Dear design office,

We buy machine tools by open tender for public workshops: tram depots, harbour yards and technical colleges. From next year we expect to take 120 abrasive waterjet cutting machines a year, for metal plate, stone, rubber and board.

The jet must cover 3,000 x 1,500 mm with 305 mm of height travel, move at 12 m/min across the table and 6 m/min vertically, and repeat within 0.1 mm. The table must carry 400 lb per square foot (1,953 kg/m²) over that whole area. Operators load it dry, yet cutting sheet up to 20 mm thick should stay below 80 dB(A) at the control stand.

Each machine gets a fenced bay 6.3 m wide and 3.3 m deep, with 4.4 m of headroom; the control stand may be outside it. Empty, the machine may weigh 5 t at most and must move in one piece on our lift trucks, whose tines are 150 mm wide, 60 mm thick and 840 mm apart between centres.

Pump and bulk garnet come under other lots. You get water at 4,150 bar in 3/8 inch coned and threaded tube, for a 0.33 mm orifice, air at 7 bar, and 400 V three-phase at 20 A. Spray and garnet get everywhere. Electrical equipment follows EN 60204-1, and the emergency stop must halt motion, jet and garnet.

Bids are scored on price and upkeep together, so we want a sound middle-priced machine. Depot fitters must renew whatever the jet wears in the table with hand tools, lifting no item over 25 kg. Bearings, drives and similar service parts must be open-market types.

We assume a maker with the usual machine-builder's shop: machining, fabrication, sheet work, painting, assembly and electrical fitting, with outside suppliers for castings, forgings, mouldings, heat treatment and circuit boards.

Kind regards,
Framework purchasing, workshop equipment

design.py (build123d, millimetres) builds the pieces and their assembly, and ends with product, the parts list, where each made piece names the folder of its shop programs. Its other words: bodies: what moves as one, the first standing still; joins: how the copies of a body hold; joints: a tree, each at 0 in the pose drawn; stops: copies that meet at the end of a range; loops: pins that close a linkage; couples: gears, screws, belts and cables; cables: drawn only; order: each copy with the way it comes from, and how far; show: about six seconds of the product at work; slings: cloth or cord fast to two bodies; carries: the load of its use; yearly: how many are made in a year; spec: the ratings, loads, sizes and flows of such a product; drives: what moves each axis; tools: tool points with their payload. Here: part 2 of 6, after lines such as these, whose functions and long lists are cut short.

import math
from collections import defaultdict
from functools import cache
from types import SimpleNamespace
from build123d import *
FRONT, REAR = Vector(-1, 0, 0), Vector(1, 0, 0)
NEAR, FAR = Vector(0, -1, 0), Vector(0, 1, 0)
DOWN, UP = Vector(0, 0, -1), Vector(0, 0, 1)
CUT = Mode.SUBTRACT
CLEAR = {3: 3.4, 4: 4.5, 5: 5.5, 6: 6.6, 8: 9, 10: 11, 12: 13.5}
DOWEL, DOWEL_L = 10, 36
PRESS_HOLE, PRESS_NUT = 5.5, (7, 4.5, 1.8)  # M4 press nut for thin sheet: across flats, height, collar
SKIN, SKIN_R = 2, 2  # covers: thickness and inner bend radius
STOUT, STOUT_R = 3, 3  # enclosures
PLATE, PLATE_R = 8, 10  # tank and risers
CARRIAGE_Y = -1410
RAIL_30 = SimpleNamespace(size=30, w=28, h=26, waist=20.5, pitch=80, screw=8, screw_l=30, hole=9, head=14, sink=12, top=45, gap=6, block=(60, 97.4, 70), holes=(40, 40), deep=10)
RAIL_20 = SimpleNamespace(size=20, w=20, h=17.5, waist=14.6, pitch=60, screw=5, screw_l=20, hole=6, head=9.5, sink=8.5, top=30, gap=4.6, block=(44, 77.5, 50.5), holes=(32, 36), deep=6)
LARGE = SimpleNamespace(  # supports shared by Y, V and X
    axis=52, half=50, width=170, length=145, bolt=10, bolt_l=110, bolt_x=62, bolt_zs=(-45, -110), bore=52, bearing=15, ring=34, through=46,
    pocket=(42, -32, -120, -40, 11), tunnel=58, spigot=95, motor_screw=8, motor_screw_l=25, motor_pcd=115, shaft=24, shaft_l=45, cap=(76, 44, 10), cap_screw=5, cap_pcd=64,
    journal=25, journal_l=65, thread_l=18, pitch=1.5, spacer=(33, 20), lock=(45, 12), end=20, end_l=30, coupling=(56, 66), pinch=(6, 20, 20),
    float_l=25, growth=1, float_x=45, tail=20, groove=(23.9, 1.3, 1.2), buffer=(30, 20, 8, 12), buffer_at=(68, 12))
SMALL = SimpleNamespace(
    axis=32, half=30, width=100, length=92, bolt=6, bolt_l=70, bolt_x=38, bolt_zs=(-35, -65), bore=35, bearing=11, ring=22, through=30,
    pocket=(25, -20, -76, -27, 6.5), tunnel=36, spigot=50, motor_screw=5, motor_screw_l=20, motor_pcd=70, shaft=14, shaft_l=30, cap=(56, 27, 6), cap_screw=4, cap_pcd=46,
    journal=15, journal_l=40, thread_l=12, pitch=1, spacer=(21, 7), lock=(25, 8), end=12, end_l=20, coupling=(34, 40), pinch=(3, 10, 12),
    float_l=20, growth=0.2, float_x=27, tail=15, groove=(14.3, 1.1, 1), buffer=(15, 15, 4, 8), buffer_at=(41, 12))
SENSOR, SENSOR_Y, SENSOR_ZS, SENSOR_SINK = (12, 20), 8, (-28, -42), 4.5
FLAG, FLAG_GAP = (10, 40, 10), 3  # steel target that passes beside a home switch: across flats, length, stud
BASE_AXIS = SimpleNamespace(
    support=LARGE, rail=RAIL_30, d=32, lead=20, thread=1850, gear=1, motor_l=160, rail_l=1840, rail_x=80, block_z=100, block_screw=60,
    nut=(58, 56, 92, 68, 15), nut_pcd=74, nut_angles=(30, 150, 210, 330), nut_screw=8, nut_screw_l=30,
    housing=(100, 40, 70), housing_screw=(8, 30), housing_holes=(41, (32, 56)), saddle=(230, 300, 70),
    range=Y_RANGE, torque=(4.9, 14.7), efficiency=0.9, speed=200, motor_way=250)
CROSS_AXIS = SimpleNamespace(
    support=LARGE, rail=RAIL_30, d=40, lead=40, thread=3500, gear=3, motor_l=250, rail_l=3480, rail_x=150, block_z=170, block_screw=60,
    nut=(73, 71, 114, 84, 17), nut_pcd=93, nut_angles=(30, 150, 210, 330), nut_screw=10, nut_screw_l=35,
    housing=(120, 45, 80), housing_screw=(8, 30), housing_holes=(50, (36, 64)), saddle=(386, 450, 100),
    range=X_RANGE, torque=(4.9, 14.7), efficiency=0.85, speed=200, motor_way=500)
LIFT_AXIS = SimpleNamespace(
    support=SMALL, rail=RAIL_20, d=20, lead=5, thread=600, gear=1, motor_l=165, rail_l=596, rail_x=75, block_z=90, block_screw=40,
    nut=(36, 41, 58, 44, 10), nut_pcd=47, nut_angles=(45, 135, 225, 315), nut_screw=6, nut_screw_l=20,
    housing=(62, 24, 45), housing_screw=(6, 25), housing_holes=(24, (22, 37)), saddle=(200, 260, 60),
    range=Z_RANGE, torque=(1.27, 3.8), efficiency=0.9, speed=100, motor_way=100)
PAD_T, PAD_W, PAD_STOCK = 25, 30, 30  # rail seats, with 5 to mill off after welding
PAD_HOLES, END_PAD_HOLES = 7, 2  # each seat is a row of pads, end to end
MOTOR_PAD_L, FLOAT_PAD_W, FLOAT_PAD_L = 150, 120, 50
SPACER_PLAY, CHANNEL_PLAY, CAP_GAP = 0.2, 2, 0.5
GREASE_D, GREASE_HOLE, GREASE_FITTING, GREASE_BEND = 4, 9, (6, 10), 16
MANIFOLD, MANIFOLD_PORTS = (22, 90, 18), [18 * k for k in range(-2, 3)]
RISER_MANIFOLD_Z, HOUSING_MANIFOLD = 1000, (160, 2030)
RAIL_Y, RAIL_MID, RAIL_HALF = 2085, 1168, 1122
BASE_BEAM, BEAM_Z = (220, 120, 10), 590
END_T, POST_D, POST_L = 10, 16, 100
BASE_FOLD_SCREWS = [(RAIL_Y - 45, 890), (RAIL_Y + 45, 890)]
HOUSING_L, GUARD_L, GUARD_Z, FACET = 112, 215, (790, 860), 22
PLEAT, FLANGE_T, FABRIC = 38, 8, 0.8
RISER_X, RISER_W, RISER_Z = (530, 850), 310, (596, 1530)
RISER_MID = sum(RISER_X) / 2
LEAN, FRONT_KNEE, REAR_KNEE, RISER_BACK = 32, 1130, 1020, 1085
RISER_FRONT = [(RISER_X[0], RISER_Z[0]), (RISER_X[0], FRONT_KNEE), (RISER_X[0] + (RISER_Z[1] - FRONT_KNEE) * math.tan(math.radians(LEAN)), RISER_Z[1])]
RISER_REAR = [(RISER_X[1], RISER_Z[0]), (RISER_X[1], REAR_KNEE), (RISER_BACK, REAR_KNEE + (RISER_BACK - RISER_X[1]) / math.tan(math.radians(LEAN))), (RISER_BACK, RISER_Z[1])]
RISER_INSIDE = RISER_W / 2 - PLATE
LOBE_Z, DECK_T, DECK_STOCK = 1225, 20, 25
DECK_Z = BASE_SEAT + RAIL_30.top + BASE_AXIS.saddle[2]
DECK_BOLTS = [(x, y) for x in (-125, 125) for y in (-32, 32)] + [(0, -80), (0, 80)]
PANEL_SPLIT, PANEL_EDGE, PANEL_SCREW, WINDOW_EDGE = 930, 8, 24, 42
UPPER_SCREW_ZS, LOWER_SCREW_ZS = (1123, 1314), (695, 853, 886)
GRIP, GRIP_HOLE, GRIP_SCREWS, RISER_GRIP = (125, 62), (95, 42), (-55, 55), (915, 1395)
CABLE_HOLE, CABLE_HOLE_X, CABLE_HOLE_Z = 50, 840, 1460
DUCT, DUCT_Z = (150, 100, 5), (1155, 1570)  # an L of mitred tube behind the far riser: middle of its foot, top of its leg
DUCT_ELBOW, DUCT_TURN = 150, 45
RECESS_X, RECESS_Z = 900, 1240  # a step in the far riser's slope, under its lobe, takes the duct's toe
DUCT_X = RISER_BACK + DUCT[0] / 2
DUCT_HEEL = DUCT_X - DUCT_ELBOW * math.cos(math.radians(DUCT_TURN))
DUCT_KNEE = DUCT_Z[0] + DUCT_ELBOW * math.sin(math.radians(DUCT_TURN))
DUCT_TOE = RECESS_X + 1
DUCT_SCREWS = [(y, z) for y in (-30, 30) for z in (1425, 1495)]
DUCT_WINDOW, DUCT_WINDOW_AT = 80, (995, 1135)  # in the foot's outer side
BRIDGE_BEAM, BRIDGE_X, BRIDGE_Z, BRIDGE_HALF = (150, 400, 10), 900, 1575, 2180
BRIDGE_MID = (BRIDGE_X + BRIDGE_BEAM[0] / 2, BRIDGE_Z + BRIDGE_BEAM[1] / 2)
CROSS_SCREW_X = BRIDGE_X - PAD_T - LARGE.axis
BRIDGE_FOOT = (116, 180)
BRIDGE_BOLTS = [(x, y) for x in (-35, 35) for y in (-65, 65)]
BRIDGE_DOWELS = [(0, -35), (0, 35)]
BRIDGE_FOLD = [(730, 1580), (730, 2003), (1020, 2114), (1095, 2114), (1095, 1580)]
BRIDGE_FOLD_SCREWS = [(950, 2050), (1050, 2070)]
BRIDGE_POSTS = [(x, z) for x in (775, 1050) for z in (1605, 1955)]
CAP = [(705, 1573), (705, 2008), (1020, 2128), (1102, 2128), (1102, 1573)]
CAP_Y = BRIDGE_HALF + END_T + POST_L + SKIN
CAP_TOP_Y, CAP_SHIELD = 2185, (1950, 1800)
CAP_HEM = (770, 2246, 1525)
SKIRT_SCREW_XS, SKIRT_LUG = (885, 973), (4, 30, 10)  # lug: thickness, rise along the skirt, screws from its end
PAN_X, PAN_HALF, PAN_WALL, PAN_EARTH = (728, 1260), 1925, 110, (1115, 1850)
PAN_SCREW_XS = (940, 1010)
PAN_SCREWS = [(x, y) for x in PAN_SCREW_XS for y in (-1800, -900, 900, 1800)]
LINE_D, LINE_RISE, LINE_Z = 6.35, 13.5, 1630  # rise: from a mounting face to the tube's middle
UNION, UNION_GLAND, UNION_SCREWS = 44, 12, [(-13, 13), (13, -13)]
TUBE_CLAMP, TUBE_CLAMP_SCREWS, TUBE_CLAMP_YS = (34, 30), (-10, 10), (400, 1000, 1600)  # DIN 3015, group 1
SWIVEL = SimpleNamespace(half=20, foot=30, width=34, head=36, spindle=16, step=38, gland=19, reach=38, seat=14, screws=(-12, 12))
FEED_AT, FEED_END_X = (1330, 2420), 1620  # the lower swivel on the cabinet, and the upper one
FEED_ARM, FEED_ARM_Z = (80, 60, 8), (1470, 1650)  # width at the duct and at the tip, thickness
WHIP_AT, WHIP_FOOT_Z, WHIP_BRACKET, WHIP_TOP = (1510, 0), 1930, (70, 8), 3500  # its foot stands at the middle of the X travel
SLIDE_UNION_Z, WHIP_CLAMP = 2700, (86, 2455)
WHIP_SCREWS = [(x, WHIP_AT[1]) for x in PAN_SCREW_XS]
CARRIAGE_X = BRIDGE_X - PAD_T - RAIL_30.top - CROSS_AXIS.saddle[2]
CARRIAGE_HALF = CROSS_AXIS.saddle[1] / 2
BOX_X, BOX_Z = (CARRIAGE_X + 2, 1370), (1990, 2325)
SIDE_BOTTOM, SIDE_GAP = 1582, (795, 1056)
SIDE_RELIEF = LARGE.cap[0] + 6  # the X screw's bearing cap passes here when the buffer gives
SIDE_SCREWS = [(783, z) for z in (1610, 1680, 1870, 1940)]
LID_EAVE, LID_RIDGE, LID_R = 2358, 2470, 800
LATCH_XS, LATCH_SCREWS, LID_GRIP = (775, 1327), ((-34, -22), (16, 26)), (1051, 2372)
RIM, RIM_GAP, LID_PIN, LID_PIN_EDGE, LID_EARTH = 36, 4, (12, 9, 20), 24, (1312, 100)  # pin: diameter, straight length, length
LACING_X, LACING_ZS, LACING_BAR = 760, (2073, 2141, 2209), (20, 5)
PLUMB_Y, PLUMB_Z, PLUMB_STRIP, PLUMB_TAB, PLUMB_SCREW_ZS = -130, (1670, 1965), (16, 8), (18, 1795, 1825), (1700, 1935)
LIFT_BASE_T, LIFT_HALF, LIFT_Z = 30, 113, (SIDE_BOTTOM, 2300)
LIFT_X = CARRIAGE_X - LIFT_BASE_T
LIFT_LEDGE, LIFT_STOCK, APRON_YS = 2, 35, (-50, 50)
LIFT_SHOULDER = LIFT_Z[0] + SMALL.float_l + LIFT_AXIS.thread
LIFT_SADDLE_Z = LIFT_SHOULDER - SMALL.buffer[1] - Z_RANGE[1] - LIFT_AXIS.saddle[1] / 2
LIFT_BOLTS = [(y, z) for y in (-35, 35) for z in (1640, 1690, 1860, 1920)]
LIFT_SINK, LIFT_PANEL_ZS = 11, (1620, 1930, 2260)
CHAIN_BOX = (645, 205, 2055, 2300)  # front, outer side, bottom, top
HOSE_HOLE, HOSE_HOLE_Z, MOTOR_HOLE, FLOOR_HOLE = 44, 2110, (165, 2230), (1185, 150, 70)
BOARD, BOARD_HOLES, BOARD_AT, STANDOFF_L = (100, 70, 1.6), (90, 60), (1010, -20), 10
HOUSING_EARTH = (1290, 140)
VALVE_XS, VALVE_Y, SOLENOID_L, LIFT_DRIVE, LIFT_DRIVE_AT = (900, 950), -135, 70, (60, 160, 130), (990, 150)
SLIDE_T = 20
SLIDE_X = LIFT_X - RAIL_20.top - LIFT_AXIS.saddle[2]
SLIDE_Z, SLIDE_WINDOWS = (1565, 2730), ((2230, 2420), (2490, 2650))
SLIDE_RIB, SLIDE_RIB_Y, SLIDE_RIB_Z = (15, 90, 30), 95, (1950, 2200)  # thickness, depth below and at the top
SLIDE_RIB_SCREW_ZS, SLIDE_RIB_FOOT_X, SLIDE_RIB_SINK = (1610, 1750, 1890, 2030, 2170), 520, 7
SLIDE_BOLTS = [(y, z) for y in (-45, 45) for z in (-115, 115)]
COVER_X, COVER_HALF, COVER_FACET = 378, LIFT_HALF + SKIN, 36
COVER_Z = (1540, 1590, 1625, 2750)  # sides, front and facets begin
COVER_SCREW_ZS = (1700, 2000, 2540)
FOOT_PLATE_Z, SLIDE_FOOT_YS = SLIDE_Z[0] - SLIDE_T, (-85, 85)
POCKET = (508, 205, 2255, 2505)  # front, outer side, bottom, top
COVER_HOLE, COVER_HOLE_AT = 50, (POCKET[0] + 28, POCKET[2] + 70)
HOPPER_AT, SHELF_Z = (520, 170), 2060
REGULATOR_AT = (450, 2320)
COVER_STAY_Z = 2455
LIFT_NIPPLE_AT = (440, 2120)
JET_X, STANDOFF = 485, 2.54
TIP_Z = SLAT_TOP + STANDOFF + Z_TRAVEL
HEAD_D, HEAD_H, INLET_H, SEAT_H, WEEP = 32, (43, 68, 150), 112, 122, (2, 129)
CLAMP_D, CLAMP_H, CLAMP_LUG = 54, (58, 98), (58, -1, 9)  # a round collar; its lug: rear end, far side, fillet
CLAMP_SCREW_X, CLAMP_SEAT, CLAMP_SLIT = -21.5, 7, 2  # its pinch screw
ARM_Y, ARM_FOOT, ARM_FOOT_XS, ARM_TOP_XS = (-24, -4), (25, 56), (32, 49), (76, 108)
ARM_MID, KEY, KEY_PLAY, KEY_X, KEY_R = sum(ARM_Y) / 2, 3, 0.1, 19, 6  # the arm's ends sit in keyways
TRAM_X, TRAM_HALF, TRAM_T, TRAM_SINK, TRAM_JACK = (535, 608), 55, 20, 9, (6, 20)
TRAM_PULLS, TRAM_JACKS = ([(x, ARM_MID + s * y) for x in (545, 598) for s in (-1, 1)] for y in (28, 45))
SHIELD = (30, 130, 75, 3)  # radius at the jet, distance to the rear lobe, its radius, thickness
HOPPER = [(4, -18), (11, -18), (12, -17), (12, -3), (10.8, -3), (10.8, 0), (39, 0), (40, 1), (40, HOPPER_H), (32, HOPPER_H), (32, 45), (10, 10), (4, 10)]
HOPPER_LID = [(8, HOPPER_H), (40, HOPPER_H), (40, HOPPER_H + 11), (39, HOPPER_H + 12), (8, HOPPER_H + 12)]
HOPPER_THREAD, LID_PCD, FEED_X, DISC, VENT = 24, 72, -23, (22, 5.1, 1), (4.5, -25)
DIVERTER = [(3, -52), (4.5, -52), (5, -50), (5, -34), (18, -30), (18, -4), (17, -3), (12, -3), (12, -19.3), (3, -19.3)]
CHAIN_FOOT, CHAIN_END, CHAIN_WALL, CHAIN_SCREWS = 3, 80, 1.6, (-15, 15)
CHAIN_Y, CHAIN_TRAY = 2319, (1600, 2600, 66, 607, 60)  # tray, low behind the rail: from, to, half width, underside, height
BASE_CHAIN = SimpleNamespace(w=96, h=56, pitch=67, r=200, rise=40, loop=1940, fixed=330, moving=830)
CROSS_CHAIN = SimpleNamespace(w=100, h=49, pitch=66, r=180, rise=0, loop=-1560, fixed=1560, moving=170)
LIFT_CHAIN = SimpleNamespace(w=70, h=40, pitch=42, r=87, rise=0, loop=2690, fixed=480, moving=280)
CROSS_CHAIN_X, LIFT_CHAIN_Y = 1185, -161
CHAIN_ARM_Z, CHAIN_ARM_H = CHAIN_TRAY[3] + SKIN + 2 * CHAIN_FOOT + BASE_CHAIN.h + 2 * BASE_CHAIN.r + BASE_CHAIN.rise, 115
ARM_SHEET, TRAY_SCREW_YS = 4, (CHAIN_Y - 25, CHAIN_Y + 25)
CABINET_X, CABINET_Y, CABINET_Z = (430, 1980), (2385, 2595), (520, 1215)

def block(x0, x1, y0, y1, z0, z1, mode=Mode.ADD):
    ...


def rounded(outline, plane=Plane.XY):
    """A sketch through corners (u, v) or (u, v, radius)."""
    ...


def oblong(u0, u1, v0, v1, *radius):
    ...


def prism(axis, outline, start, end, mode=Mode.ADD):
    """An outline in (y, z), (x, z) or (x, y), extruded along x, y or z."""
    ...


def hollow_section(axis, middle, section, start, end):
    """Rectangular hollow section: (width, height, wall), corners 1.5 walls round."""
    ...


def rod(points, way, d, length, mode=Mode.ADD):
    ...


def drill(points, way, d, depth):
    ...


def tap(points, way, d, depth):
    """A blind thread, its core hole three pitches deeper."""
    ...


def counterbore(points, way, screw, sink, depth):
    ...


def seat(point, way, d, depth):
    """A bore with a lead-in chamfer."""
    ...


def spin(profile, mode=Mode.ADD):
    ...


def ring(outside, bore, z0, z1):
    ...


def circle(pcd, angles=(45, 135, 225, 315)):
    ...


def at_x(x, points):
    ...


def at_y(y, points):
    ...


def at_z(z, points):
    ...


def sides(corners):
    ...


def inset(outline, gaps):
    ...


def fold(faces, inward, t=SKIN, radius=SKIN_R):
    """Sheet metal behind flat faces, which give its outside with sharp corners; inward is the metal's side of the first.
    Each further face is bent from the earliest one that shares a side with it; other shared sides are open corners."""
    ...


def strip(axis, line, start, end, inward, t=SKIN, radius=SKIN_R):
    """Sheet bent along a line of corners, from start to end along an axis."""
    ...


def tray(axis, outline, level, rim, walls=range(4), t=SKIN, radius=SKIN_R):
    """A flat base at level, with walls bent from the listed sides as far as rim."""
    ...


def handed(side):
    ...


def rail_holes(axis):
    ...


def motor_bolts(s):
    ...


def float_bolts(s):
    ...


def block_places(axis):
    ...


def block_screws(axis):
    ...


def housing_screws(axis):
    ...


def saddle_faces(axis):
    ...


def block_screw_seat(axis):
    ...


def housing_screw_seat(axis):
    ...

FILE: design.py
def rail_pads(axis):
    """Name and middle of each pad under a rail."""
    holes = rail_holes(axis)
    rows = [holes[k:k + PAD_HOLES] for k in range(0, len(holes), PAD_HOLES)]
    return [({PAD_HOLES: "Rail pad", END_PAD_HOLES: "Rail end pad"}[len(row)], sum(row) / len(row)) for row in rows]


def rail_pad(holes):
    pitch = RAIL_30.pitch
    with BuildPart() as pad:
        block(-PAD_W / 2, PAD_W / 2, -PAD_T, 0, -holes * pitch / 2, holes * pitch / 2)
        drill([(0, 0, (k - (holes - 1) / 2) * pitch) for k in range(holes)], NEAR, RAIL_30.screw, PAD_T)
    return pad.part


@cache
def make_rail_pad():
    return rail_pad(PAD_HOLES)


@cache
def make_rail_end_pad():
    return rail_pad(END_PAD_HOLES)


@cache
def make_motor_pad():
    with BuildPart() as pad:
        block(-LARGE.width / 2, LARGE.width / 2, -PAD_T, 0, -MOTOR_PAD_L, 0)
        drill(at_y(0, motor_bolts(LARGE)), NEAR, LARGE.bolt, PAD_T)
    return pad.part


@cache
def make_bearing_pad():
    with BuildPart() as pad:
        block(-FLOAT_PAD_W / 2, FLOAT_PAD_W / 2, -PAD_T, 0, (LARGE.float_l - FLOAT_PAD_L) / 2, (LARGE.float_l + FLOAT_PAD_L) / 2)
        drill(at_y(0, float_bolts(LARGE)), NEAR, LARGE.bolt, PAD_T)
    return pad.part


def motor_block(s):
    """Holds the thrust bearings and centres the servo on them; the coupling is reached through the pocket."""
    half, floor, z0, z1, corner = s.pocket
    with BuildPart() as body:
        block(-s.width / 2, s.width / 2, -s.axis, s.half, -s.length, 0)
        prism("y", oblong(-half, half, z0, z1, corner), floor, s.half, CUT)
        drill([(0, 0, 0)], DOWN, s.through, -z1)
        seat((0, 0, 0), DOWN, s.bore, 2 * s.bearing)
        drill([(0, 0, -s.length)], UP, s.tunnel, s.length + z0)
        seat((0, 0, -s.length), UP, s.spigot, 4)
        tap(at_z(0, circle(s.cap_pcd)), DOWN, s.cap_screw, 12)
        tap(at_z(-s.length, circle(s.motor_pcd)), UP, s.motor_screw, 2 * s.motor_screw + 2)
        tap([(*s.buffer_at, 0)], DOWN, s.buffer[2], s.buffer[3] + 2)
        counterbore(at_y(s.half, motor_bolts(s)), NEAR, s.bolt, s.bolt + 1, s.half + s.axis)
        tap([(-s.width / 2, SENSOR_Y, z) for z in SENSOR_ZS], REAR, 4, 10)
    return body.part


@cache
def make_motor_block():
    return motor_block(LARGE)


@cache
def make_lift_motor_block():
    return motor_block(SMALL)


def bearing_block(s):
    """The bearing's outer ring is free to slide in it as the screw warms."""
    with BuildPart() as body:
        block(-s.width / 2, s.width / 2, -s.axis, s.half, 0, s.float_l)
        drill([(0, 0, 0)], UP, s.through, s.float_l)
        seat((0, 0, 0), UP, s.bore, s.bearing + s.growth)
        tap([(*s.buffer_at, 0)], UP, s.buffer[2], s.buffer[3] + 2)
        counterbore(at_y(s.half, float_bolts(s)), NEAR, s.bolt, s.bolt + 1, s.half + s.axis)
    return body.part


@cache
def make_bearing_block():
    return bearing_block(LARGE)


@cache
def make_lift_bearing_block():
    return bearing_block(SMALL)


def cap_profile(s):
    (outside, bore, t), land = s.cap, s.bore / 2 - 0.1
    return [(bore / 2, 0), (land, 0), (land + CAP_GAP, CAP_GAP), (outside / 2, CAP_GAP), (outside / 2, t), (bore / 2, t)]


def bearing_cap(s):
    """Stands clear of the block, so that its screws clamp the outer rings."""
    t = s.cap[2]
    with BuildPart() as cap:
        spin(cap_profile(s))
        drill(at_z(t, circle(s.cap_pcd)), DOWN, CLEAR[s.cap_screw], t)
    return cap.part


@cache
def make_bearing_cap():
    return bearing_cap(LARGE)


@cache
def make_lift_bearing_cap():
    return bearing_cap(SMALL)


def bearing_spacer(s):
    with BuildPart() as spacer:
        spin(ring(s.spacer[0], s.journal + SPACER_PLAY, 0, s.spacer[1]))
    return spacer.part


@cache
def make_bearing_spacer():
    return bearing_spacer(LARGE)


@cache
def make_lift_bearing_spacer():
    return bearing_spacer(SMALL)


def nut_housing(axis):
    w, h, length = axis.housing
    with BuildPart() as body:
        block(-w / 2, w / 2, -h, h, -length / 2, length / 2)
        seat((0, 0, -length / 2), UP, axis.nut[0], length)
        tap(at_z(-length / 2, circle(axis.nut_pcd, axis.nut_angles)), UP, axis.nut_screw, 2 * axis.nut_screw + 3)
        tap(at_y(h, housing_screws(axis)), NEAR, axis.housing_screw[0], 2 * axis.housing_screw[0] + 2)
    return body.part


@cache
def make_base_nut_housing():
    return nut_housing(BASE_AXIS)


@cache
def make_bridge_nut_housing():
    return nut_housing(CROSS_AXIS)


@cache
def make_lift_nut_housing():
    return nut_housing(LIFT_AXIS)


def flag_place(axis):
    return -axis.support.width / 2 - SENSOR[0] - FLAG_GAP - FLAG[0] / 2, SENSOR_Y, -axis.saddle[1] / 2


def grease_fittings(axis):
    """Where the lines start: on the nut's flange, and on the inner end of each block that takes grease."""
    r, length = axis.rail, GREASE_FITTING[1]
    nut = Vector(axis.nut_pcd / 2, 0, -axis.housing[2] / 2 - axis.nut[4] - length)
    blocks = [Vector(x, (r.h + r.top) / 2 - 1 - axis.support.axis, z - math.copysign(r.block[1] / 2 + length, z)) for x, z in block_places(axis)]
    return [(nut, DOWN)] + [(p, DOWN if p.Z > 0 else UP) for p in blocks if r is RAIL_30]


def grease_holes(axis):
    return [(p.X, round(p.Z + way.Z * GREASE_BEND)) for p, way in grease_fittings(axis)]


def saddle_blank(axis):
    """Bolts to four guide blocks; the screw and its nut lie in the channel."""
    (w, length, t), (under, top) = axis.saddle, saddle_faces(axis)
    block(-w / 2, w / 2, under, top, -length / 2, length / 2)
    block(-axis.housing[0] / 2 - CHANNEL_PLAY, axis.housing[0] / 2 + CHANNEL_PLAY, under, axis.housing[1], -length / 2, length / 2, CUT)
    counterbore(at_y(top, block_screws(axis)), NEAR, axis.rail.screw, top - block_screw_seat(axis), t)
    counterbore(at_y(top, housing_screws(axis)), NEAR, axis.housing_screw[0], top - housing_screw_seat(axis), t)
    tap([flag_place(axis)], UP, 6, FLAG[2] + 2)


@cache
def make_base_saddle():
    top = saddle_faces(BASE_AXIS)[1]
    with BuildPart() as saddle:
        saddle_blank(BASE_AXIS)
        tap([(y, top, x) for x, y in DECK_BOLTS], NEAR, 12, 24)
        drill(at_y(top, grease_holes(BASE_AXIS)), NEAR, GREASE_HOLE, BASE_AXIS.saddle[2])
    return saddle.part


@cache
def make_carriage():
    top, mid = saddle_faces(CROSS_AXIS)[1], BRIDGE_MID[1]
    with BuildPart() as saddle:
        saddle_blank(CROSS_AXIS)
        tap([(z - mid, top, y) for y, z in LIFT_BOLTS], NEAR, 10, 24)
        tap([(z - mid, top, -PLUMB_Y) for z in PLUMB_SCREW_ZS], NEAR, 5, 12)
        for end in (-1, 1):
            tap([(z - mid, CROSS_SCREW_X - x, end * CARRIAGE_HALF) for x, z in SIDE_SCREWS], UP * -end, 6, 16)
    return saddle.part


@cache
def make_lift_saddle():
    with BuildPart() as saddle:
        saddle_blank(LIFT_AXIS)
        tap(at_y(saddle_faces(LIFT_AXIS)[1], SLIDE_BOLTS), NEAR, 8, 18)
        drill(at_y(saddle_faces(LIFT_AXIS)[1], grease_holes(LIFT_AXIS)), NEAR, GREASE_HOLE, LIFT_AXIS.saddle[2])
    return saddle.part


# ---------------------------------------------------------------- risers, about their own middle in y

def riser_outline():
    outside = PLATE + PLATE_R
    return [RISER_FRONT[0], RISER_REAR[0], (*RISER_REAR[1], PLATE_R), (*RISER_REAR[2], outside), RISER_REAR[3], RISER_FRONT[2], (*RISER_FRONT[1], outside)]


def rear_slope(z):
    return RISER_X[1] + (z - REAR_KNEE) * math.tan(math.radians(LEAN))


def recess_foot():
    return RECESS_X, REAR_KNEE + (RECESS_X - RISER_X[1]) / math.tan(math.radians(LEAN))


def upper_panel(edge):
    gap = edge - PANEL_EDGE + 1
    whole = [(RISER_X[0], PANEL_SPLIT), (RISER_X[1], PANEL_SPLIT), *RISER_REAR[1:], RISER_FRONT[2], RISER_FRONT[1]]
    return inset(whole, [gap, edge, edge, edge, edge + 6, edge, edge])


def lower_panel(edge):
    gap = edge - PANEL_EDGE + 1
    return inset(oblong(*RISER_X, RISER_Z[0], PANEL_SPLIT), [edge, edge, gap, edge])


def upper_screws():
    """Three along the bottom, three along the top, and two pairs between."""
    outline = upper_panel(PANEL_SCREW)
    rows = [(a[0] + (b[0] - a[0]) * k / 2, a[1]) for a, b in (outline[:2], outline[4:6]) for k in range(3)]
    return rows + [(a[0] + (b[0] - a[0]) * (z - a[1]) / (b[1] - a[1]), z) for z in UPPER_SCREW_ZS for a, b in sides(outline) if min(a[1], b[1]) < z < max(a[1], b[1])]


def lower_screws():
    return [(x, z) for x in (RISER_X[0] + PANEL_SCREW, RISER_MID, RISER_X[1] - PANEL_SCREW) for z in LOWER_SCREW_ZS]


def riser_grease_z():
    return RISER_MANIFOLD_Z - MANIFOLD[0] / 2 - GREASE_FITTING[1] - GREASE_BEND


def riser_wall(line, inward):
    """Straddles the base rail; the bellows' end frame is screwed to it."""
    x, half = line[0][0], BASE_BEAM[0] / 2 + 4
    strip("y", line, -RISER_INSIDE, RISER_INSIDE, inward, PLATE, PLATE_R)
    prism("x", [(-half, RISER_Z[0]), (half, RISER_Z[0]), (half, DECK_Z - 12, 8), (-half, DECK_Z - 12, 8)], x, x + inward.X * PLATE, CUT)
    drill([(x, y - RAIL_Y, z) for y, z in BASE_FOLD_SCREWS], inward, CLEAR[6], PLATE)


@cache
def make_riser_front():
    with BuildPart() as wall:
        riser_wall(RISER_FRONT, REAR)
    return wall.part


@cache
def make_riser_rear(ducted):
    recess = [recess_foot(), (RECESS_X, RECESS_Z), (rear_slope(RECESS_Z), RECESS_Z)] if ducted else []
    with BuildPart() as wall:
        riser_wall(RISER_REAR[:2] + recess + RISER_REAR[2:], FRONT)
        drill([(RISER_X[1], y, riser_grease_z()) for y in MANIFOLD_PORTS], FRONT, GREASE_HOLE, PLATE)
        drill([(RISER_X[1], y, RISER_MANIFOLD_Z) for y in ears(MANIFOLD[1])], FRONT, 4, PLATE)
        if ducted:
            drill(at_x(RISER_BACK, DUCT_SCREWS), FRONT, CLEAR[5], PLATE)
            drill([(RISER_BACK, 0, CABLE_HOLE_Z)], FRONT, CABLE_HOLE, PLATE)
    return wall.part


@cache
def make_riser_inner_plate(ducted):
    outline = riser_outline()
    step = [(*recess_foot(), PLATE + PLATE_R), (RECESS_X, LOBE_Z, 20)] if ducted else [(rear_slope(LOBE_Z), LOBE_Z, 10)]
    outline[3:4] = [*step, (RISER_BACK, LOBE_Z, 20)]
    with BuildPart() as plate:
        prism("y", outline, -PLATE / 2, PLATE / 2)
    return plate.part


@cache
def make_riser_frame():
    """The outer side, with a window behind each service panel."""
    with BuildPart() as frame:
        prism("y", riser_outline(), -PLATE / 2, PLATE / 2)
        prism("y", [(*corner, 15) for corner in upper_panel(WINDOW_EDGE)], -PLATE / 2, PLATE / 2, CUT)
        prism("y", oblong(RISER_X[0] + WINDOW_EDGE, RISER_X[1] - WINDOW_EDGE, LOWER_SCREW_ZS[0] + 20, DECK_Z - 12, 15), -PLATE / 2, PLATE / 2, CUT)
        drill(at_y(-PLATE / 2, upper_screws() + lower_screws()), FAR, 5, PLATE)
    return frame.part


@cache
def make_riser_deck(stock=0):  # its underside is faced after welding, parallel with the riser's top
    low, t = DECK_Z - stock, DECK_T + stock
    with BuildPart() as deck:
        block(RISER_X[0] + PLATE, RISER_X[1] - PLATE, -RISER_INSIDE, RISER_INSIDE, low, low + t)
        drill([(RISER_MID + x, y, low) for x, y in DECK_BOLTS], UP, CLEAR[12], t)
        drill([(RISER_MID - z, -x, low) for x, z in grease_holes(BASE_AXIS)], UP, GREASE_HOLE, t)
    return deck.part


@cache
def make_riser_top(stock=0):  # faced after welding
    z, t = RISER_Z[1], DECK_T + stock
    with BuildPart() as top:
        block(RISER_FRONT[2][0], RISER_BACK, -RISER_W / 2, RISER_W / 2, z, z + t)
        drill([(BRIDGE_MID[0] + x, y, z) for x, y in BRIDGE_BOLTS], UP, CLEAR[12], t)
        drill([(BRIDGE_MID[0] + x, y, z) for x, y in BRIDGE_DOWELS], UP, DOWEL, t)
        drill([(CABLE_HOLE_X, 0, z)], UP, CABLE_HOLE, t)
    return top.part


def grip_opening(x, z, y0, y1):
    w, h = GRIP_HOLE
    prism("y", oblong(x - w / 2 - 0.5, x + w / 2 + 0.5, z - h / 2 - 0.5, z + h / 2 + 0.5, 4), y0, y1, CUT)
    drill([(x + dx, y0, z) for dx in GRIP_SCREWS], FAR, CLEAR[4], y1 - y0)


@cache
def make_service_panel():
    with BuildPart() as panel:
        prism("y", [(*corner, 6) for corner in upper_panel(PANEL_EDGE)], -SKIN / 2, SKIN / 2)
        drill(at_y(-SKIN / 2, upper_screws()), FAR, CLEAR[5], SKIN)
        grip_opening(*RISER_GRIP, -SKIN / 2, SKIN / 2)
    return panel.part


@cache
def make_lower_panel():
    with BuildPart() as panel:
        prism("y", [(*corner, 6) for corner in lower_panel(PANEL_EDGE)], -SKIN / 2, SKIN / 2)
        drill(at_y(-SKIN / 2, lower_screws()), FAR, CLEAR[5], SKIN)
    return panel.part


def duct_tube(length, start, end):
    """A length of the duct along z, and the mitre of each end; its +x side is the outside of the L."""
    w, h, _ = DUCT
    low, high = (w * math.tan(math.radians(mitre)) for mitre in (start, end))
    hollow_section("z", (0, 0), DUCT, -w, length + w)
    prism("y", [(-w, -low), (w, low), (w, length + high), (-w, length - high)], -h, h, Mode.INTERSECT)


DUCT_LEG_CUTS = (DUCT_Z[1] - DUCT_KNEE, -DUCT_TURN / 2, 0)
DUCT_ELBOW_CUTS = (DUCT_ELBOW, -DUCT_TURN / 2, DUCT_TURN / 2)
DUCT_FOOT_CUTS = (DUCT_HEEL - DUCT_TOE, 0, DUCT_TURN / 2)
DUCT_LEG_HOLE = (-DUCT[0] / 2, 0, CABLE_HOLE_Z - DUCT_KNEE)
DUCT_FOOT_HOLE = (DUCT_Z[0] - DUCT_WINDOW_AT[1], DUCT[1] / 2, DUCT_WINDOW_AT[0] - DUCT_TOE)


@cache
def make_cable_duct():
    w, _, wall = DUCT
    with BuildPart() as leg:
        duct_tube(*DUCT_LEG_CUTS)
        drill([(-w / 2, y, z - DUCT_KNEE) for y, z in DUCT_SCREWS], REAR, 5, wall)
        drill([DUCT_LEG_HOLE], REAR, CABLE_HOLE, wall)
    return leg.part


@cache
def make_duct_elbow():
    with BuildPart() as elbow:
        duct_tube(*DUCT_ELBOW_CUTS)
    return elbow.part


@cache
def make_duct_foot():
    with BuildPart() as foot:
        duct_tube(*DUCT_FOOT_CUTS)
        drill([DUCT_FOOT_HOLE], NEAR, DUCT_WINDOW, DUCT[2])
    return foot.part


def chain_screws(chain, run):
    """Where the screws of an end bracket lie: from the loop along the run, and across it."""
    return [(CHAIN_END / 2 - run, across) for across in CHAIN_SCREWS]


@cache
def make_chain_arm():  # reaches from the duct's elbow over the chain's moving bracket
    x, y = BASE_CHAIN.loop - BASE_CHAIN.moving, CHAIN_Y - RAIL_Y
    line = [(DUCT[1] / 2, CHAIN_ARM_Z + CHAIN_ARM_H), (DUCT[1] / 2, CHAIN_ARM_Z), (y + BASE_CHAIN.w / 2, CHAIN_ARM_Z)]
    with BuildPart() as arm:
        strip("x", line, x - 10, x + CHAIN_END, FAR, ARM_SHEET, 5)
        drill([(BASE_CHAIN.loop + dx, y + dy, CHAIN_ARM_Z) for dx, dy in chain_screws(BASE_CHAIN, BASE_CHAIN.moving)], UP, CLEAR[5], ARM_SHEET)
    return arm.part


# ---------------------------------------------------------------- bridge

@cache
def make_bridge_beam():
    with BuildPart() as beam:
        hollow_section("y", BRIDGE_MID, BRIDGE_BEAM, -BRIDGE_HALF, BRIDGE_HALF)
        drill(at_z(BRIDGE_Z, PAN_SCREWS + WHIP_SCREWS), UP, 6, BRIDGE_BEAM[2])
    return beam.part


@cache
def make_bridge_foot():
    w, length = BRIDGE_FOOT
    with BuildPart() as foot:
        block(-w / 2, w / 2, -length / 2, length / 2, 0, PAD_T)
        drill(at_z(0, BRIDGE_BOLTS), UP, 12, PAD_T)
        drill(at_z(0, BRIDGE_DOWELS), UP, DOWEL, PAD_T)
    return foot.part


@cache
def make_bridge_end_plate():
    (x0, _), *crown, (x1, _) = BRIDGE_FOLD
    with BuildPart() as plate:
        prism("y", [(x0, BRIDGE_Z), *crown, (x1, BRIDGE_Z)], -END_T / 2, END_T / 2)
        prism("y", oblong(CROSS_SCREW_X - 54, CROSS_SCREW_X + 54, BRIDGE_MID[1] - 110, BRIDGE_MID[1] + 54, 6), -END_T / 2, END_T / 2, CUT)  # the servo goes in here
        drill([(BRIDGE_MID[0], -END_T / 2, BRIDGE_MID[1])], FAR, 80, END_T)
        drill(at_y(-END_T / 2, BRIDGE_FOLD_SCREWS), FAR, CLEAR[6], END_T)
    return plate.part


@cache
def make_bridge_bellows_frame():
    x0, x1, z = BRIDGE_FOLD[0][0] + PLEAT, BRIDGE_FOLD[-1][0] - PLEAT, BRIDGE_FOLD[0][1]
    with BuildPart() as frame:
        prism("y", BRIDGE_FOLD + [(x1, z), (x1, BOX_Z[0] - 8, 5), (x0, BOX_Z[0] - 8, 5), (x0, z)], -FLANGE_T / 2, FLANGE_T / 2)
        drill(at_y(-FLANGE_T / 2, BRIDGE_FOLD_SCREWS), FAR, 6, FLANGE_T)
    return frame.part


def facing(origin, way, up=UP):
    """A place whose z looks along way, with its y toward up."""
    return Plane(tuple(origin), x_dir=up.cross(way), z_dir=way).location


WHIP_UNION = facing((*WHIP_AT, WHIP_FOOT_Z), REAR)
SLIDE_UNION = facing((SLIDE_X - SLIDE_T, 0, SLIDE_UNION_Z), FRONT, FAR)
FEED_START = Vector(*FEED_AT, CABINET_Z[1] + SWIVEL.foot)
FEED_END = Vector(FEED_END_X, FEED_AT[1] - 3 * SWIVEL.step, FEED_ARM_Z[1] + SWIVEL.foot)


def union_screws(place):
    return [(place * Pos(x, y, 0)).position for x, y in UNION_SCREWS]


def swivel_screws(at, t):
    return [at + Vector(x, 0, -SWIVEL.foot - t) for x in SWIVEL.screws]


@cache
def make_feed_arm():  # reaches from the duct's leg over the chain with the scissor's upper swivel
    (root, tip, t), (z0, z1), x, y = FEED_ARM, FEED_ARM_Z, DUCT_X + DUCT[0] / 2, FEED_END.Y + SWIVEL.width / 2
    near, far = RAIL_Y - root / 2, RAIL_Y + root / 2
    plan = [(x, far), (x, near), (x + root / 2, near), (FEED_END.X + tip / 2, y - tip), (FEED_END.X + tip / 2, y), (FEED_END.X - tip / 2, y), (x + root / 2, far)]
    with BuildPart() as arm:
        fold([at_z(z1, plan), at_x(x, oblong(near, far, z0, z1))], DOWN, t, PLATE_R)
        drill(swivel_screws(FEED_END, t), UP, CLEAR[6], t)
    return arm.part


@cache
def make_whip_bracket():  # holds the whip's foot behind the drive housing
    (x, y), (w, t) = WHIP_AT, WHIP_BRACKET
    z = BRIDGE_Z - STOUT - t
    with BuildPart() as bracket:
        strip("y", [(PAN_SCREW_XS[0] - 20, z), (x, z), (x, WHIP_FOOT_Z + 30)], y - w / 2, y + w / 2, UP, t, PLATE_R)
        drill(at_z(z, WHIP_SCREWS), UP, CLEAR[6], t)
        drill(union_screws(WHIP_UNION), FRONT, CLEAR[6], t)
    return bracket.part


@cache
def make_bridge_pan():  # keeps spray from the rails, and carries the chain
    z = BRIDGE_Z - STOUT
    with BuildPart() as pan:
        strip("y", [(PAN_X[0], z), (PAN_X[1], z), (PAN_X[1], z + PAN_WALL)], -PAN_HALF, PAN_HALF, UP, STOUT, STOUT_R)
        drill(at_z(z, [*PAN_SCREWS, *WHIP_SCREWS, PAN_EARTH]), UP, CLEAR[6], STOUT)
        drill([(CROSS_CHAIN_X + x, CROSS_CHAIN.loop - y, z) for y, x in chain_screws(CROSS_CHAIN, CROSS_CHAIN.fixed)], UP, CLEAR[5], STOUT)
        drill([(PAN_X[1], y, LINE_Z + dz) for y in TUBE_CLAMP_YS for dz in TUBE_CLAMP_SCREWS], FRONT, CLEAR[6], STOUT)
    return pan.part

@cache
def make_bridge_cap(side):
    """A faceted cover, folded in one piece; its front and rear shield the closed pleats."""
    face, rim = at_y(CAP_Y, inset(CAP, [FACET] * 4 + [0])), at_y(CAP_Y - FACET, CAP)
    shield_y, shield_z = CAP_SHIELD
    facets = [[a, b, d, c] for (a, b), (c, d) in zip(sides(face)[:4], sides(rim))]
    tops = [[a, b, (b[0], CAP_TOP_Y, b[2]), (a[0], CAP_TOP_Y, a[2])] for a, b in sides(rim)[1:3]]
    shields = [[low, high, (high[0], CAP_TOP_Y, high[2]), (low[0], shield_y, shield_z), (low[0], shield_y, low[2])] for low, high in ((rim[0], rim[1]), (rim[4], rim[3]))]
    with BuildPart() as cap:
        fold([face, *facets, *tops, *shields], NEAR)
        drill(at_y(CAP_Y, BRIDGE_POSTS), NEAR, CLEAR[6], SKIN)
        handed(side)
    return cap.part


def skirt_slope():
    """Where the skirt's inner face crosses the riser's top, the way up it, and the way into it."""
    low, high = Vector(0, *CAP_HEM[1:]), Vector(0, CAP_Y - SKIN, CAP[0][1])
    along = (high - low).normalized()
    inward, level = REAR.cross(along), RISER_Z[1] + DECK_T
    return low + inward * SKIN + along * (level - low.Z - inward.Z * SKIN) / along.Z, along, inward


def skirt_screws():
    root, along, inward = skirt_slope()
    return [root + along * (SKIRT_LUG[1] - SKIRT_LUG[2]) - inward * SKIN + REAR * x for x in SKIRT_SCREW_XS], inward


@cache
def make_skirt_lug():  # about its middle in x
    (t, rise, end), (root, along, _), (points, inward) = SKIRT_LUG, skirt_slope(), skirt_screws()
    middle, tip = sum(SKIRT_SCREW_XS) / 2, root + along * rise
    half = SKIRT_SCREW_XS[1] - middle + end
    with BuildPart() as lug:
        strip("x", [(root.Y - 60, root.Z), (root.Y, root.Z), (tip.Y, tip.Z)], -half, half, UP, t, t)
        drill([p + FRONT * middle for p in points], inward, 4, SKIN + t)
    return lug.part


@cache
def make_cap_skirt(side):
    """Closes in on the riser; its two lips are spot-welded inside the cap."""
    (x, z), y, (low_x, low_y, low_z), end = CAP[0], CAP_Y - SKIN, CAP_HEM, CAP[-1][0] - FACET - 4
    upper = at_z(z, [(end, y), (x + FACET + 3, y), (x + SKIN, y - FACET - 1), (x + SKIN, CAP_SHIELD[0])])
    lower = at_z(low_z, [(end, low_y), (low_x + 10, low_y), (low_x, low_y - 10), (low_x, CAP_SHIELD[0])])
    slopes = [[upper[k], upper[k + 1], lower[k + 1], lower[k]] for k in range(3)]
    lips = [[a, b, (*b[:2], z + 20), (*a[:2], z + 20)] for a, b in (upper[:2], upper[2:])]
    with BuildPart() as skirt:
        fold(slopes + lips, UP)
        drill(*skirt_screws(), CLEAR[4], SKIN)
        handed(side)
    return skirt.part


# ---------------------------------------------------------------- carriage, about its middle in y

def latch_screws(half):
    return [(x, BOX_Z[1] + z) for x in LATCH_XS for z in LATCH_SCREWS[half]]


@cache
def make_housing_side():
    """Straddles the beam, and takes the end frame of the bridge bellows."""
    (x0, x1), (floor, top), leg = BOX_X, BOX_Z, BRIDGE_FOLD[-1][0] + 5
    outline = [(CARRIAGE_X, SIDE_BOTTOM), (SIDE_GAP[0], SIDE_BOTTOM), (SIDE_GAP[0], floor - 8, 6), (SIDE_GAP[1], floor - 8, 6), (SIDE_GAP[1], SIDE_BOTTOM), (leg, SIDE_BOTTOM), (leg, floor, 6), (x1, floor, 6), (x1, top), (CARRIAGE_X, top)]
    with BuildPart() as side:
        prism("y", outline, -STOUT / 2, STOUT / 2)
        drill([(CROSS_SCREW_X, -STOUT / 2, BRIDGE_MID[1])], FAR, SIDE_RELIEF, STOUT)
        drill(at_y(-STOUT / 2, SIDE_SCREWS + BRIDGE_FOLD_SCREWS), FAR, CLEAR[6], STOUT)
        drill(at_y(-STOUT / 2, latch_screws(0)), FAR, PRESS_HOLE, STOUT)
        drill([(LACING_X, -STOUT / 2, z) for z in LACING_ZS], FAR, CLEAR[5], STOUT)
    return side.part


@cache
def make_lacing_bar():  # the leads and air hoses are tied to it inside the housing
    w, t = LACING_BAR
    with BuildPart() as bar:
        prism("y", oblong(LACING_X - w / 2, LACING_X + w / 2, LACING_ZS[0] - w / 2, LACING_ZS[-1] + w / 2, 3), -t / 2, t / 2)
        drill([(LACING_X, -t / 2, z) for z in LACING_ZS], FAR, 5, t)
    return bar.part


@cache
def make_plumb_strip():
    """The reference on the carriage that the Z unit is set plumb from."""
    (w, t), (z0, z1), (reach, low, high) = PLUMB_STRIP, PLUMB_Z, PLUMB_TAB
    y0, y1 = PLUMB_Y - w / 2, PLUMB_Y + w / 2
    with BuildPart() as plumb:
        prism("x", [(y0, z0), (y1, z0), (y1, z1), (y0, z1), (y0, high), (y0 - reach, high, 3), (y0 - reach, low, 3), (y0, low)], CARRIAGE_X - t, CARRIAGE_X)
        drill([(CARRIAGE_X, PLUMB_Y, z) for z in PLUMB_SCREW_ZS], FRONT, CLEAR[5], t)
    return plumb.part


def rim_outline(edge=0, *radius):
    return oblong(BOX_X[0] + STOUT + edge, BOX_X[1] - STOUT - edge, edge - CARRIAGE_HALF, CARRIAGE_HALF - edge, *radius)


def lid_pins():
    return [(BOX_X[0] + STOUT + LID_PIN_EDGE, 0), (BOX_X[1] - STOUT - LID_PIN_EDGE, 0)]


@cache
def make_rim(lid):
    """Box and lid each have one, with the gasket between them; the box's carries the pins that find the holes in the lid's."""
    z = BOX_Z[1] + (RIM_GAP / 2 if lid else -RIM_GAP / 2 - STOUT)
    x, y = LID_EARTH
    with BuildPart() as rim:
        prism("z", rim_outline(), z, z + STOUT)
        prism("z", rim_outline(RIM, 10), z, z + STOUT, CUT)
        if lid:
            prism("z", oblong(x - 12, BOX_X[1] - STOUT - 10, y - 12, y + 12, 3), z, z + STOUT)
            drill([(x, y, z)], UP, CLEAR[6], STOUT)
        drill(at_z(z, lid_pins()), UP, LID_PIN[0] + 1 if lid else CLEAR[6], STOUT)
    return rim.part


def housing_manifold_screws(x):
    return [(x, HOUSING_MANIFOLD[0] + y, HOUSING_MANIFOLD[1]) for y in ears(MANIFOLD[1])]


def board_holes():
    return [(x * BOARD_HOLES[0] / 2, y * BOARD_HOLES[1] / 2) for x in (-1, 1) for y in (-1, 1)]


def housing_ears():
    return [(x, VALVE_Y + y) for x in VALVE_XS for y in ears(SOLENOID_L)] + [(LIFT_DRIVE_AT[0] + x, LIFT_DRIVE_AT[1]) for x in ears(LIFT_DRIVE[1])]


def lift_chain_screws():
    return [(LIFT_CHAIN_Y + y, LIFT_CHAIN.loop + z) for z, y in chain_screws(LIFT_CHAIN, LIFT_CHAIN.fixed)]


@cache
def make_housing_shell():
    (x0, x1), (floor, top) = BOX_X, BOX_Z
    with BuildPart() as shell:
        strip("y", [(x0, top), (x0, floor), (x1, floor), (x1, top)], -CARRIAGE_HALF, CARRIAGE_HALF, REAR, STOUT, STOUT_R)
        drill(at_x(x0, lift_chain_screws()), REAR, CLEAR[5], STOUT)
        drill([(x0, LIFT_CHAIN_Y, HOSE_HOLE_Z), (x0, *MOTOR_HOLE)], REAR, HOSE_HOLE, STOUT)
        drill([(*FLOOR_HOLE[:2], floor)], UP, FLOOR_HOLE[2], STOUT)
        drill([(CROSS_CHAIN_X + x, CROSS_CHAIN.loop - CARRIAGE_Y - y, floor) for y, x in chain_screws(CROSS_CHAIN, CROSS_CHAIN.moving)], UP, CLEAR[5], STOUT)
        drill([(BOARD_AT[0] + x, BOARD_AT[1] + y, floor) for x, y in board_holes()], UP, 3, STOUT)
        drill(at_z(floor, housing_ears()), UP, PRESS_HOLE, STOUT)
        drill(housing_manifold_screws(x1), FRONT, PRESS_HOLE, STOUT)
        drill([(*HOUSING_EARTH, floor)], UP, CLEAR[6], STOUT)
    return shell.part


def lid_line():
    x0, x1 = BOX_X
    return [(x0, BOX_Z[1]), (x0, LID_EAVE), ((x0 + x1) / 2, LID_RIDGE), (x1, LID_EAVE), (x1, BOX_Z[1])]


@cache
def make_lid_top():
    with BuildPart() as top:
        strip("y", lid_line(), -CARRIAGE_HALF, CARRIAGE_HALF, REAR, SKIN, [SKIN_R, LID_R, SKIN_R])
    return top.part


@cache
def make_lid_side():
    a, b, c, d, e = lid_line()
    with BuildPart() as side:
        prism("y", [a, (*b, SKIN + SKIN_R), (*c, LID_R + SKIN), (*d, SKIN + SKIN_R), e], -STOUT / 2, STOUT / 2)
        grip_opening(*LID_GRIP, -STOUT / 2, STOUT / 2)
        drill(at_y(-STOUT / 2, latch_screws(1)), FAR, PRESS_HOLE, STOUT)
    return side.part


@cache
def make_chain_box():
    x, y, z0, z1 = CHAIN_BOX
    inner = -COVER_HALF - 4
    with BuildPart() as box:
        strip("z", [(BOX_X[0], inner), (BOX_X[0], -y), (x, -y), (x, inner - 20)], z0, z1, FRONT)
        drill(at_x(BOX_X[0], lift_chain_screws()), FRONT, CLEAR[5], SKIN)
        drill([(BOX_X[0], LIFT_CHAIN_Y, HOSE_HOLE_Z)], FRONT, HOSE_HOLE, SKIN)
    return box.part


def lift_seat():
    edge = LIFT_AXIS.rail_x + RAIL_20.w / 2
    return -edge, edge + 1


@cache
def make_lift_base():
    """Rails and bearing blocks lie in one milled seat; the near rail is pushed against its wall."""
    a, s = LIFT_AXIS, SMALL
    middle = LIFT_SHOULDER - a.thread / 2
    with BuildPart() as base:
        block(LIFT_X - LIFT_LEDGE, CARRIAGE_X, -LIFT_HALF, LIFT_HALF, *LIFT_Z)
        block(LIFT_X - LIFT_LEDGE, LIFT_X, *lift_seat(), *LIFT_Z, CUT)
        tap([(LIFT_X + LIFT_BASE_T / 2, y, LIFT_Z[0]) for y in APRON_YS], UP, 5, 12)
        counterbore(at_x(LIFT_X, LIFT_BOLTS), REAR, 10, LIFT_SINK, LIFT_BASE_T)
        tap([(LIFT_X, y, middle + z) for y in (-a.rail_x, a.rail_x) for z in rail_holes(a)], REAR, a.rail.screw, 14)
        tap([(LIFT_X, y, LIFT_SHOULDER - z) for y, z in motor_bolts(s)] + [(LIFT_X, y, LIFT_SHOULDER - a.thread - z) for y, z in float_bolts(s)], REAR, s.bolt, 18)
        for side in (-1, 1):
            tap([(LIFT_X + LIFT_BASE_T / 2, side * LIFT_HALF, z) for z in LIFT_PANEL_ZS], NEAR * side, 5, 12)
    return base.part


@cache
def make_lift_panel():
    with BuildPart() as panel:
        prism("y", oblong(SLIDE_X + 1.5, CARRIAGE_X - 1, *LIFT_Z, 3), -SKIN / 2, SKIN / 2)
        drill([(LIFT_X + LIFT_BASE_T / 2, -SKIN / 2, z) for z in LIFT_PANEL_ZS], FAR, CLEAR[5], SKIN)
    return panel.part


@cache
def make_lift_apron():  # shuts the Z guides off from the splash below
    with BuildPart() as apron:
        prism("z", oblong(SLIDE_X + 1, CARRIAGE_X - 1, -COVER_HALF, COVER_HALF, 2), LIFT_Z[0] - SKIN, LIFT_Z[0])
        drill([(LIFT_X + LIFT_BASE_T / 2, y, LIFT_Z[0]) for y in APRON_YS], DOWN, CLEAR[5], SKIN)
    return apron.part


# ---------------------------------------------------------------- Z slide and head

def slide_rib_screws():
    return [(s * SLIDE_RIB_Y, z) for s in (-1, 1) for z in SLIDE_RIB_SCREW_ZS]


@cache
def make_slide_plate(stock=0):  # with its two ribs it is a channel; its lower edge is milled
    x0, x = SLIDE_X - SLIDE_T, SLIDE_X - SLIDE_T / 2
    with BuildPart() as plate:
        block(x0, SLIDE_X, -LIFT_HALF, LIFT_HALF, SLIDE_Z[0] - stock, SLIDE_Z[1])
        for z0, z1 in SLIDE_WINDOWS:
            prism("x", oblong(-60, 60, z0, z1, 30), x0, SLIDE_X, CUT)
        drill([(x0, y, LIFT_SADDLE_Z + z) for y, z in SLIDE_BOLTS], REAR, CLEAR[8], SLIDE_T)
        drill([(x0, -y, LIFT_SADDLE_Z - z) for y, z in grease_holes(LIFT_AXIS)], REAR, GREASE_HOLE, SLIDE_T)
        drill([*union_screws(SLIDE_UNION), (x0, 0, COVER_STAY_Z)], REAR, CLEAR[6], SLIDE_T)
        counterbore(at_x(SLIDE_X, slide_rib_screws()), FRONT, 6, SLIDE_RIB_SINK, SLIDE_T)
        drill([(x0, WHIP_CLAMP[0] + y, WHIP_CLAMP[1]) for y in TUBE_CLAMP_SCREWS], REAR, 6, SLIDE_T)
        tap([(x, y, SLIDE_Z[0]) for y in SLIDE_FOOT_YS], UP, 8, 20)
        for side in (-1, 1):
            tap([(x, side * LIFT_HALF, z) for z in COVER_SCREW_ZS], NEAR * side, 5, 12)
    return plate.part


@cache
def make_slide_rib(stock=0):  # both seating edges are milled
    (t, deep, slim), (knee, top), x, z = SLIDE_RIB, SLIDE_RIB_Z, SLIDE_X - SLIDE_T, SLIDE_Z[0]
    with BuildPart() as rib:
        prism("y", [(x - deep, z - stock), (x + stock, z - stock), (x + stock, top), (x - slim, top, 5), (x - deep, knee, 100)], -t / 2, t / 2)
        tap([(x, 0, z) for z in SLIDE_RIB_SCREW_ZS], FRONT, 6, 14)
        tap([(SLIDE_RIB_FOOT_X, 0, z)], UP, 6, 17)
    return rib.part


@cache
def make_cover_stay():  # steadies the cover's front
    length = SLIDE_X - SLIDE_T - COVER_X - SKIN
    with BuildPart() as stay:
        rod([(0, 0, 0)], UP, POST_D, length)
        tap([(0, 0, 0)], UP, 6, 14)
        tap([(0, 0, length)], DOWN, 6, 14)
    return stay.part


def cover_line(gap=0):
    x, y, f = COVER_X, COVER_HALF, COVER_FACET
    return inset([(SLIDE_X, -y), (x + f, -y), (x, f - y), (x, y - f), (x + f, y), (SLIDE_X, y)], [gap] * 5 + [0])


@cache
def make_slide_foot():
    z = FOOT_PLATE_Z
    with BuildPart() as foot:
        prism("z", cover_line(SKIN + 1), z, z + SLIDE_T)
        drill([(SLIDE_X - SLIDE_T / 2, y, z) for y in SLIDE_FOOT_YS], UP, CLEAR[8], SLIDE_T)
        drill([(SLIDE_RIB_FOOT_X, s * SLIDE_RIB_Y, z) for s in (-1, 1)], UP, CLEAR[6], SLIDE_T)
        drill(at_z(z, TRAM_PULLS), UP, 6, SLIDE_T)
        drill([(JET_X, 0, z), (JET_X, 70, z)], UP, 30, SLIDE_T)
    return foot.part


@cache
def make_tram_plate():
    """Four set screws push it off the slide's foot and four cap screws draw it up: between them the jet is set square to the table."""
    top, low, half = FOOT_PLATE_Z, FOOT_PLATE_Z - TRAM_T, (ARM_Y[1] - ARM_Y[0] + KEY_PLAY) / 2
    with BuildPart() as plate:
        block(*TRAM_X, ARM_MID - TRAM_HALF, ARM_MID + TRAM_HALF, low, top)
        block(*TRAM_X, ARM_MID - half, ARM_MID + half, low, low + KEY, CUT)
        counterbore([(JET_X + x, ARM_MID, top) for x in ARM_TOP_XS], DOWN, 8, TRAM_SINK, TRAM_T)
        drill(at_z(low, TRAM_PULLS), UP, CLEAR[6], TRAM_T)
        drill(at_z(low, TRAM_JACKS), UP, TRAM_JACK[0], TRAM_T)
    return plate.part


@cache
def make_lift_cover():
    low, front, facet, top = COVER_Z
    x, y, f = COVER_X, COVER_HALF, COVER_FACET
    faces = [at_x(x, oblong(f - y, y - f, front, top))]
    for s in (-1, 1):
        faces.append([(x, s * (y - f), front), (x, s * (y - f), top), (x + f, s * y, top), (x + f, s * y, facet)])
        faces.append(at_y(s * y, [(x + f, facet), (x + f, top), (SLIDE_X, top), (SLIDE_X, low), (x + 24, low), (x + 12, low + 12), (x + 12, front - 10)]))
    with BuildPart() as cover:
        fold(faces, REAR)
        for s in (-1, 1):
            drill([(SLIDE_X - SLIDE_T / 2, s * y, z) for z in COVER_SCREW_ZS], NEAR * s, CLEAR[5], SKIN)
            drill(at_y(s * y, [COVER_HOLE_AT]), NEAR * s, COVER_HOLE, SKIN)
        drill([(REGULATOR_AT[0], y, REGULATOR_AT[1] + z) for z in CHAIN_SCREWS], NEAR, CLEAR[4], SKIN)
        drill(at_y(y, [REGULATOR_AT]), NEAR, 9, SKIN)
        drill(at_y(y, [LIFT_NIPPLE_AT]), NEAR, CLEAR[6], SKIN)
        drill([(x, 0, COVER_STAY_Z)], REAR, CLEAR[6], SKIN)
    return cover.part


@cache
def make_cover_lid():  # slotted, so that the cover comes off without opening the high-pressure line
    x = SLIDE_X - SLIDE_T - LINE_RISE
    with BuildPart() as lid:
        prism("z", cover_line(1), COVER_Z[3], COVER_Z[3] + SKIN)
        prism("z", oblong(x - 20, SLIDE_X + 20, -15, 15, 10), COVER_Z[3], COVER_Z[3] + SKIN, CUT)
    return lid.part


def pocket_screws():
    return [(LIFT_CHAIN_Y + y, LIFT_CHAIN.loop + z) for z, y in chain_screws(LIFT_CHAIN, LIFT_CHAIN.moving)]


@cache
def make_chain_pocket():
    x, y, z0, z1 = POCKET
    with BuildPart() as pocket:
        tray("y", oblong(x, SLIDE_X, z0, z1), -y, -COVER_HALF, walls=(0, 1, 3))
        drill(at_x(x, pocket_screws()), REAR, CLEAR[5], SKIN)
    return pocket.part


@cache
def make_hopper_shelf():
    x, y = HOPPER_AT
    with BuildPart() as shelf:
        prism("z", [(x - 45, COVER_HALF), (x + 45, COVER_HALF), (x + 45, y + 45, 30), (x - 45, y + 45, 30)], SHELF_Z - STOUT, SHELF_Z)
        drill([(x, y, SHELF_Z)], DOWN, HOPPER_THREAD + 0.5, STOUT)
    return shelf.part


@cache
def make_hopper():
    with BuildPart() as hopper:
        spin(HOPPER)
        tap(at_z(HOPPER_LID[0][1], circle(LID_PCD)), DOWN, 4, 10)
    return hopper.part


@cache
def make_hopper_lid():
    top = HOPPER_LID[-1][1]
    with BuildPart() as lid:
        spin(HOPPER_LID)
        drill(at_z(top, circle(LID_PCD)), DOWN, CLEAR[4], 12)
        drill([(x, 0, top) for x in (FEED_X, -FEED_X)], DOWN, 12, 12)
    return lid.part


@cache
def make_metering_disc():  # its hole passes about 400 g of garnet a minute
    with BuildPart() as disc:
        spin(ring(DISC[0], DISC[1], 0, DISC[2]))
    return disc.part


@cache
def make_diverter():  # knurled, hand-tight; water that backs up the hose leaves by the side vent
    with BuildPart() as diverter:
        spin(DIVERTER)
        drill([(DIVERTER[4][0], 0, VENT[1])], FRONT, VENT[0], DIVERTER[4][0])
    return diverter.part


@cache
def make_head_arm(stock=0):
    """Its two ends are milled parallel."""
    foot, top = CLAMP_H[1] - KEY, FOOT_PLATE_Z - TRAM_T + KEY - TIP_Z
    low, high = foot - stock, top + stock
    x0, x1 = ARM_FOOT
    outline = [(x0, low), (x1, low), (x1, foot + 10, 10), (68, foot + 33, 20), (TRAM_X[1] - JET_X, top), (TRAM_X[1] - JET_X, high), (62, high), (62, top), (50, foot + 37, 10), (x0, foot + 23, 6)]
    with BuildPart() as arm:
        prism("y", list(dict.fromkeys(outline)), *ARM_Y)
        tap([(x, ARM_MID, foot) for x in ARM_FOOT_XS], UP, 6, 17)
        tap([(x, ARM_MID, top) for x in ARM_TOP_XS], DOWN, 8, 19)
    return arm.part


def clamp_keyway():
    return KEY_X, CLAMP_LUG[0] + 2 * KEY_R, ARM_Y[0] - KEY_PLAY / 2, ARM_Y[1] + KEY_PLAY / 2


def clamp_outline():
    """The collar, and the lug that runs out from its near side."""
    r, (end, side, blend) = CLAMP_D / 2, CLAMP_LUG
    with BuildSketch() as outline:
        Circle(r)
        add(rounded([(0, -r), (end, -r, 2), (end, side, 2), (0, side)]))
        fillet(outline.vertices().sort_by_distance((r, side, 0)).filter_by(lambda v: v.Y < side / 2)[0], blend)
    return outline.sketch


@cache
def make_head_clamp():
    r, (z0, z1) = CLAMP_D / 2, CLAMP_H
    screw = (CLAMP_SCREW_X, -r, (z0 + z1) / 2)
    with BuildPart() as clamp:
        extrude(Pos(0, 0, z0) * clamp_outline(), amount=z1 - z0, dir=UP)
        seat((0, 0, z1), DOWN, HEAD_D, z1 - z0)
        drill([screw], FAR, 5, CLAMP_D)
        counterbore([screw], FAR, 5, r - CLAMP_SEAT, r)
        block(-r, 0, -CLAMP_SLIT / 2, CLAMP_SLIT / 2, z0, z1, CUT)
        prism("z", oblong(*clamp_keyway(), KEY_R), z1 - KEY, z1, CUT)
        drill([(x, ARM_MID, z1) for x in ARM_FOOT_XS], DOWN, CLEAR[6], z1 - z0)
    return clamp.part


@cache
def make_spray_shield():
    r0, reach, r1, t = SHIELD
    with BuildPart() as shield:
        with BuildSketch():
            Circle(r0)
            with Locations((reach, 0)):
                Circle(r1)
            slope = (r1 - r0) / reach
            touch = [(x - r * slope, r * math.sqrt(1 - slope ** 2)) for x, r in ((0, r0), (reach, r1))]
            Polygon(*[(x, -y) for x, y in touch], *touch[::-1], align=None)
            Circle(HEAD_D / 2 + 1, mode=CUT)
        extrude(amount=t)
        drill([(x, ARM_MID, 0) for x in ARM_FOOT_XS], UP, CLEAR[6], t)
    return shield.part
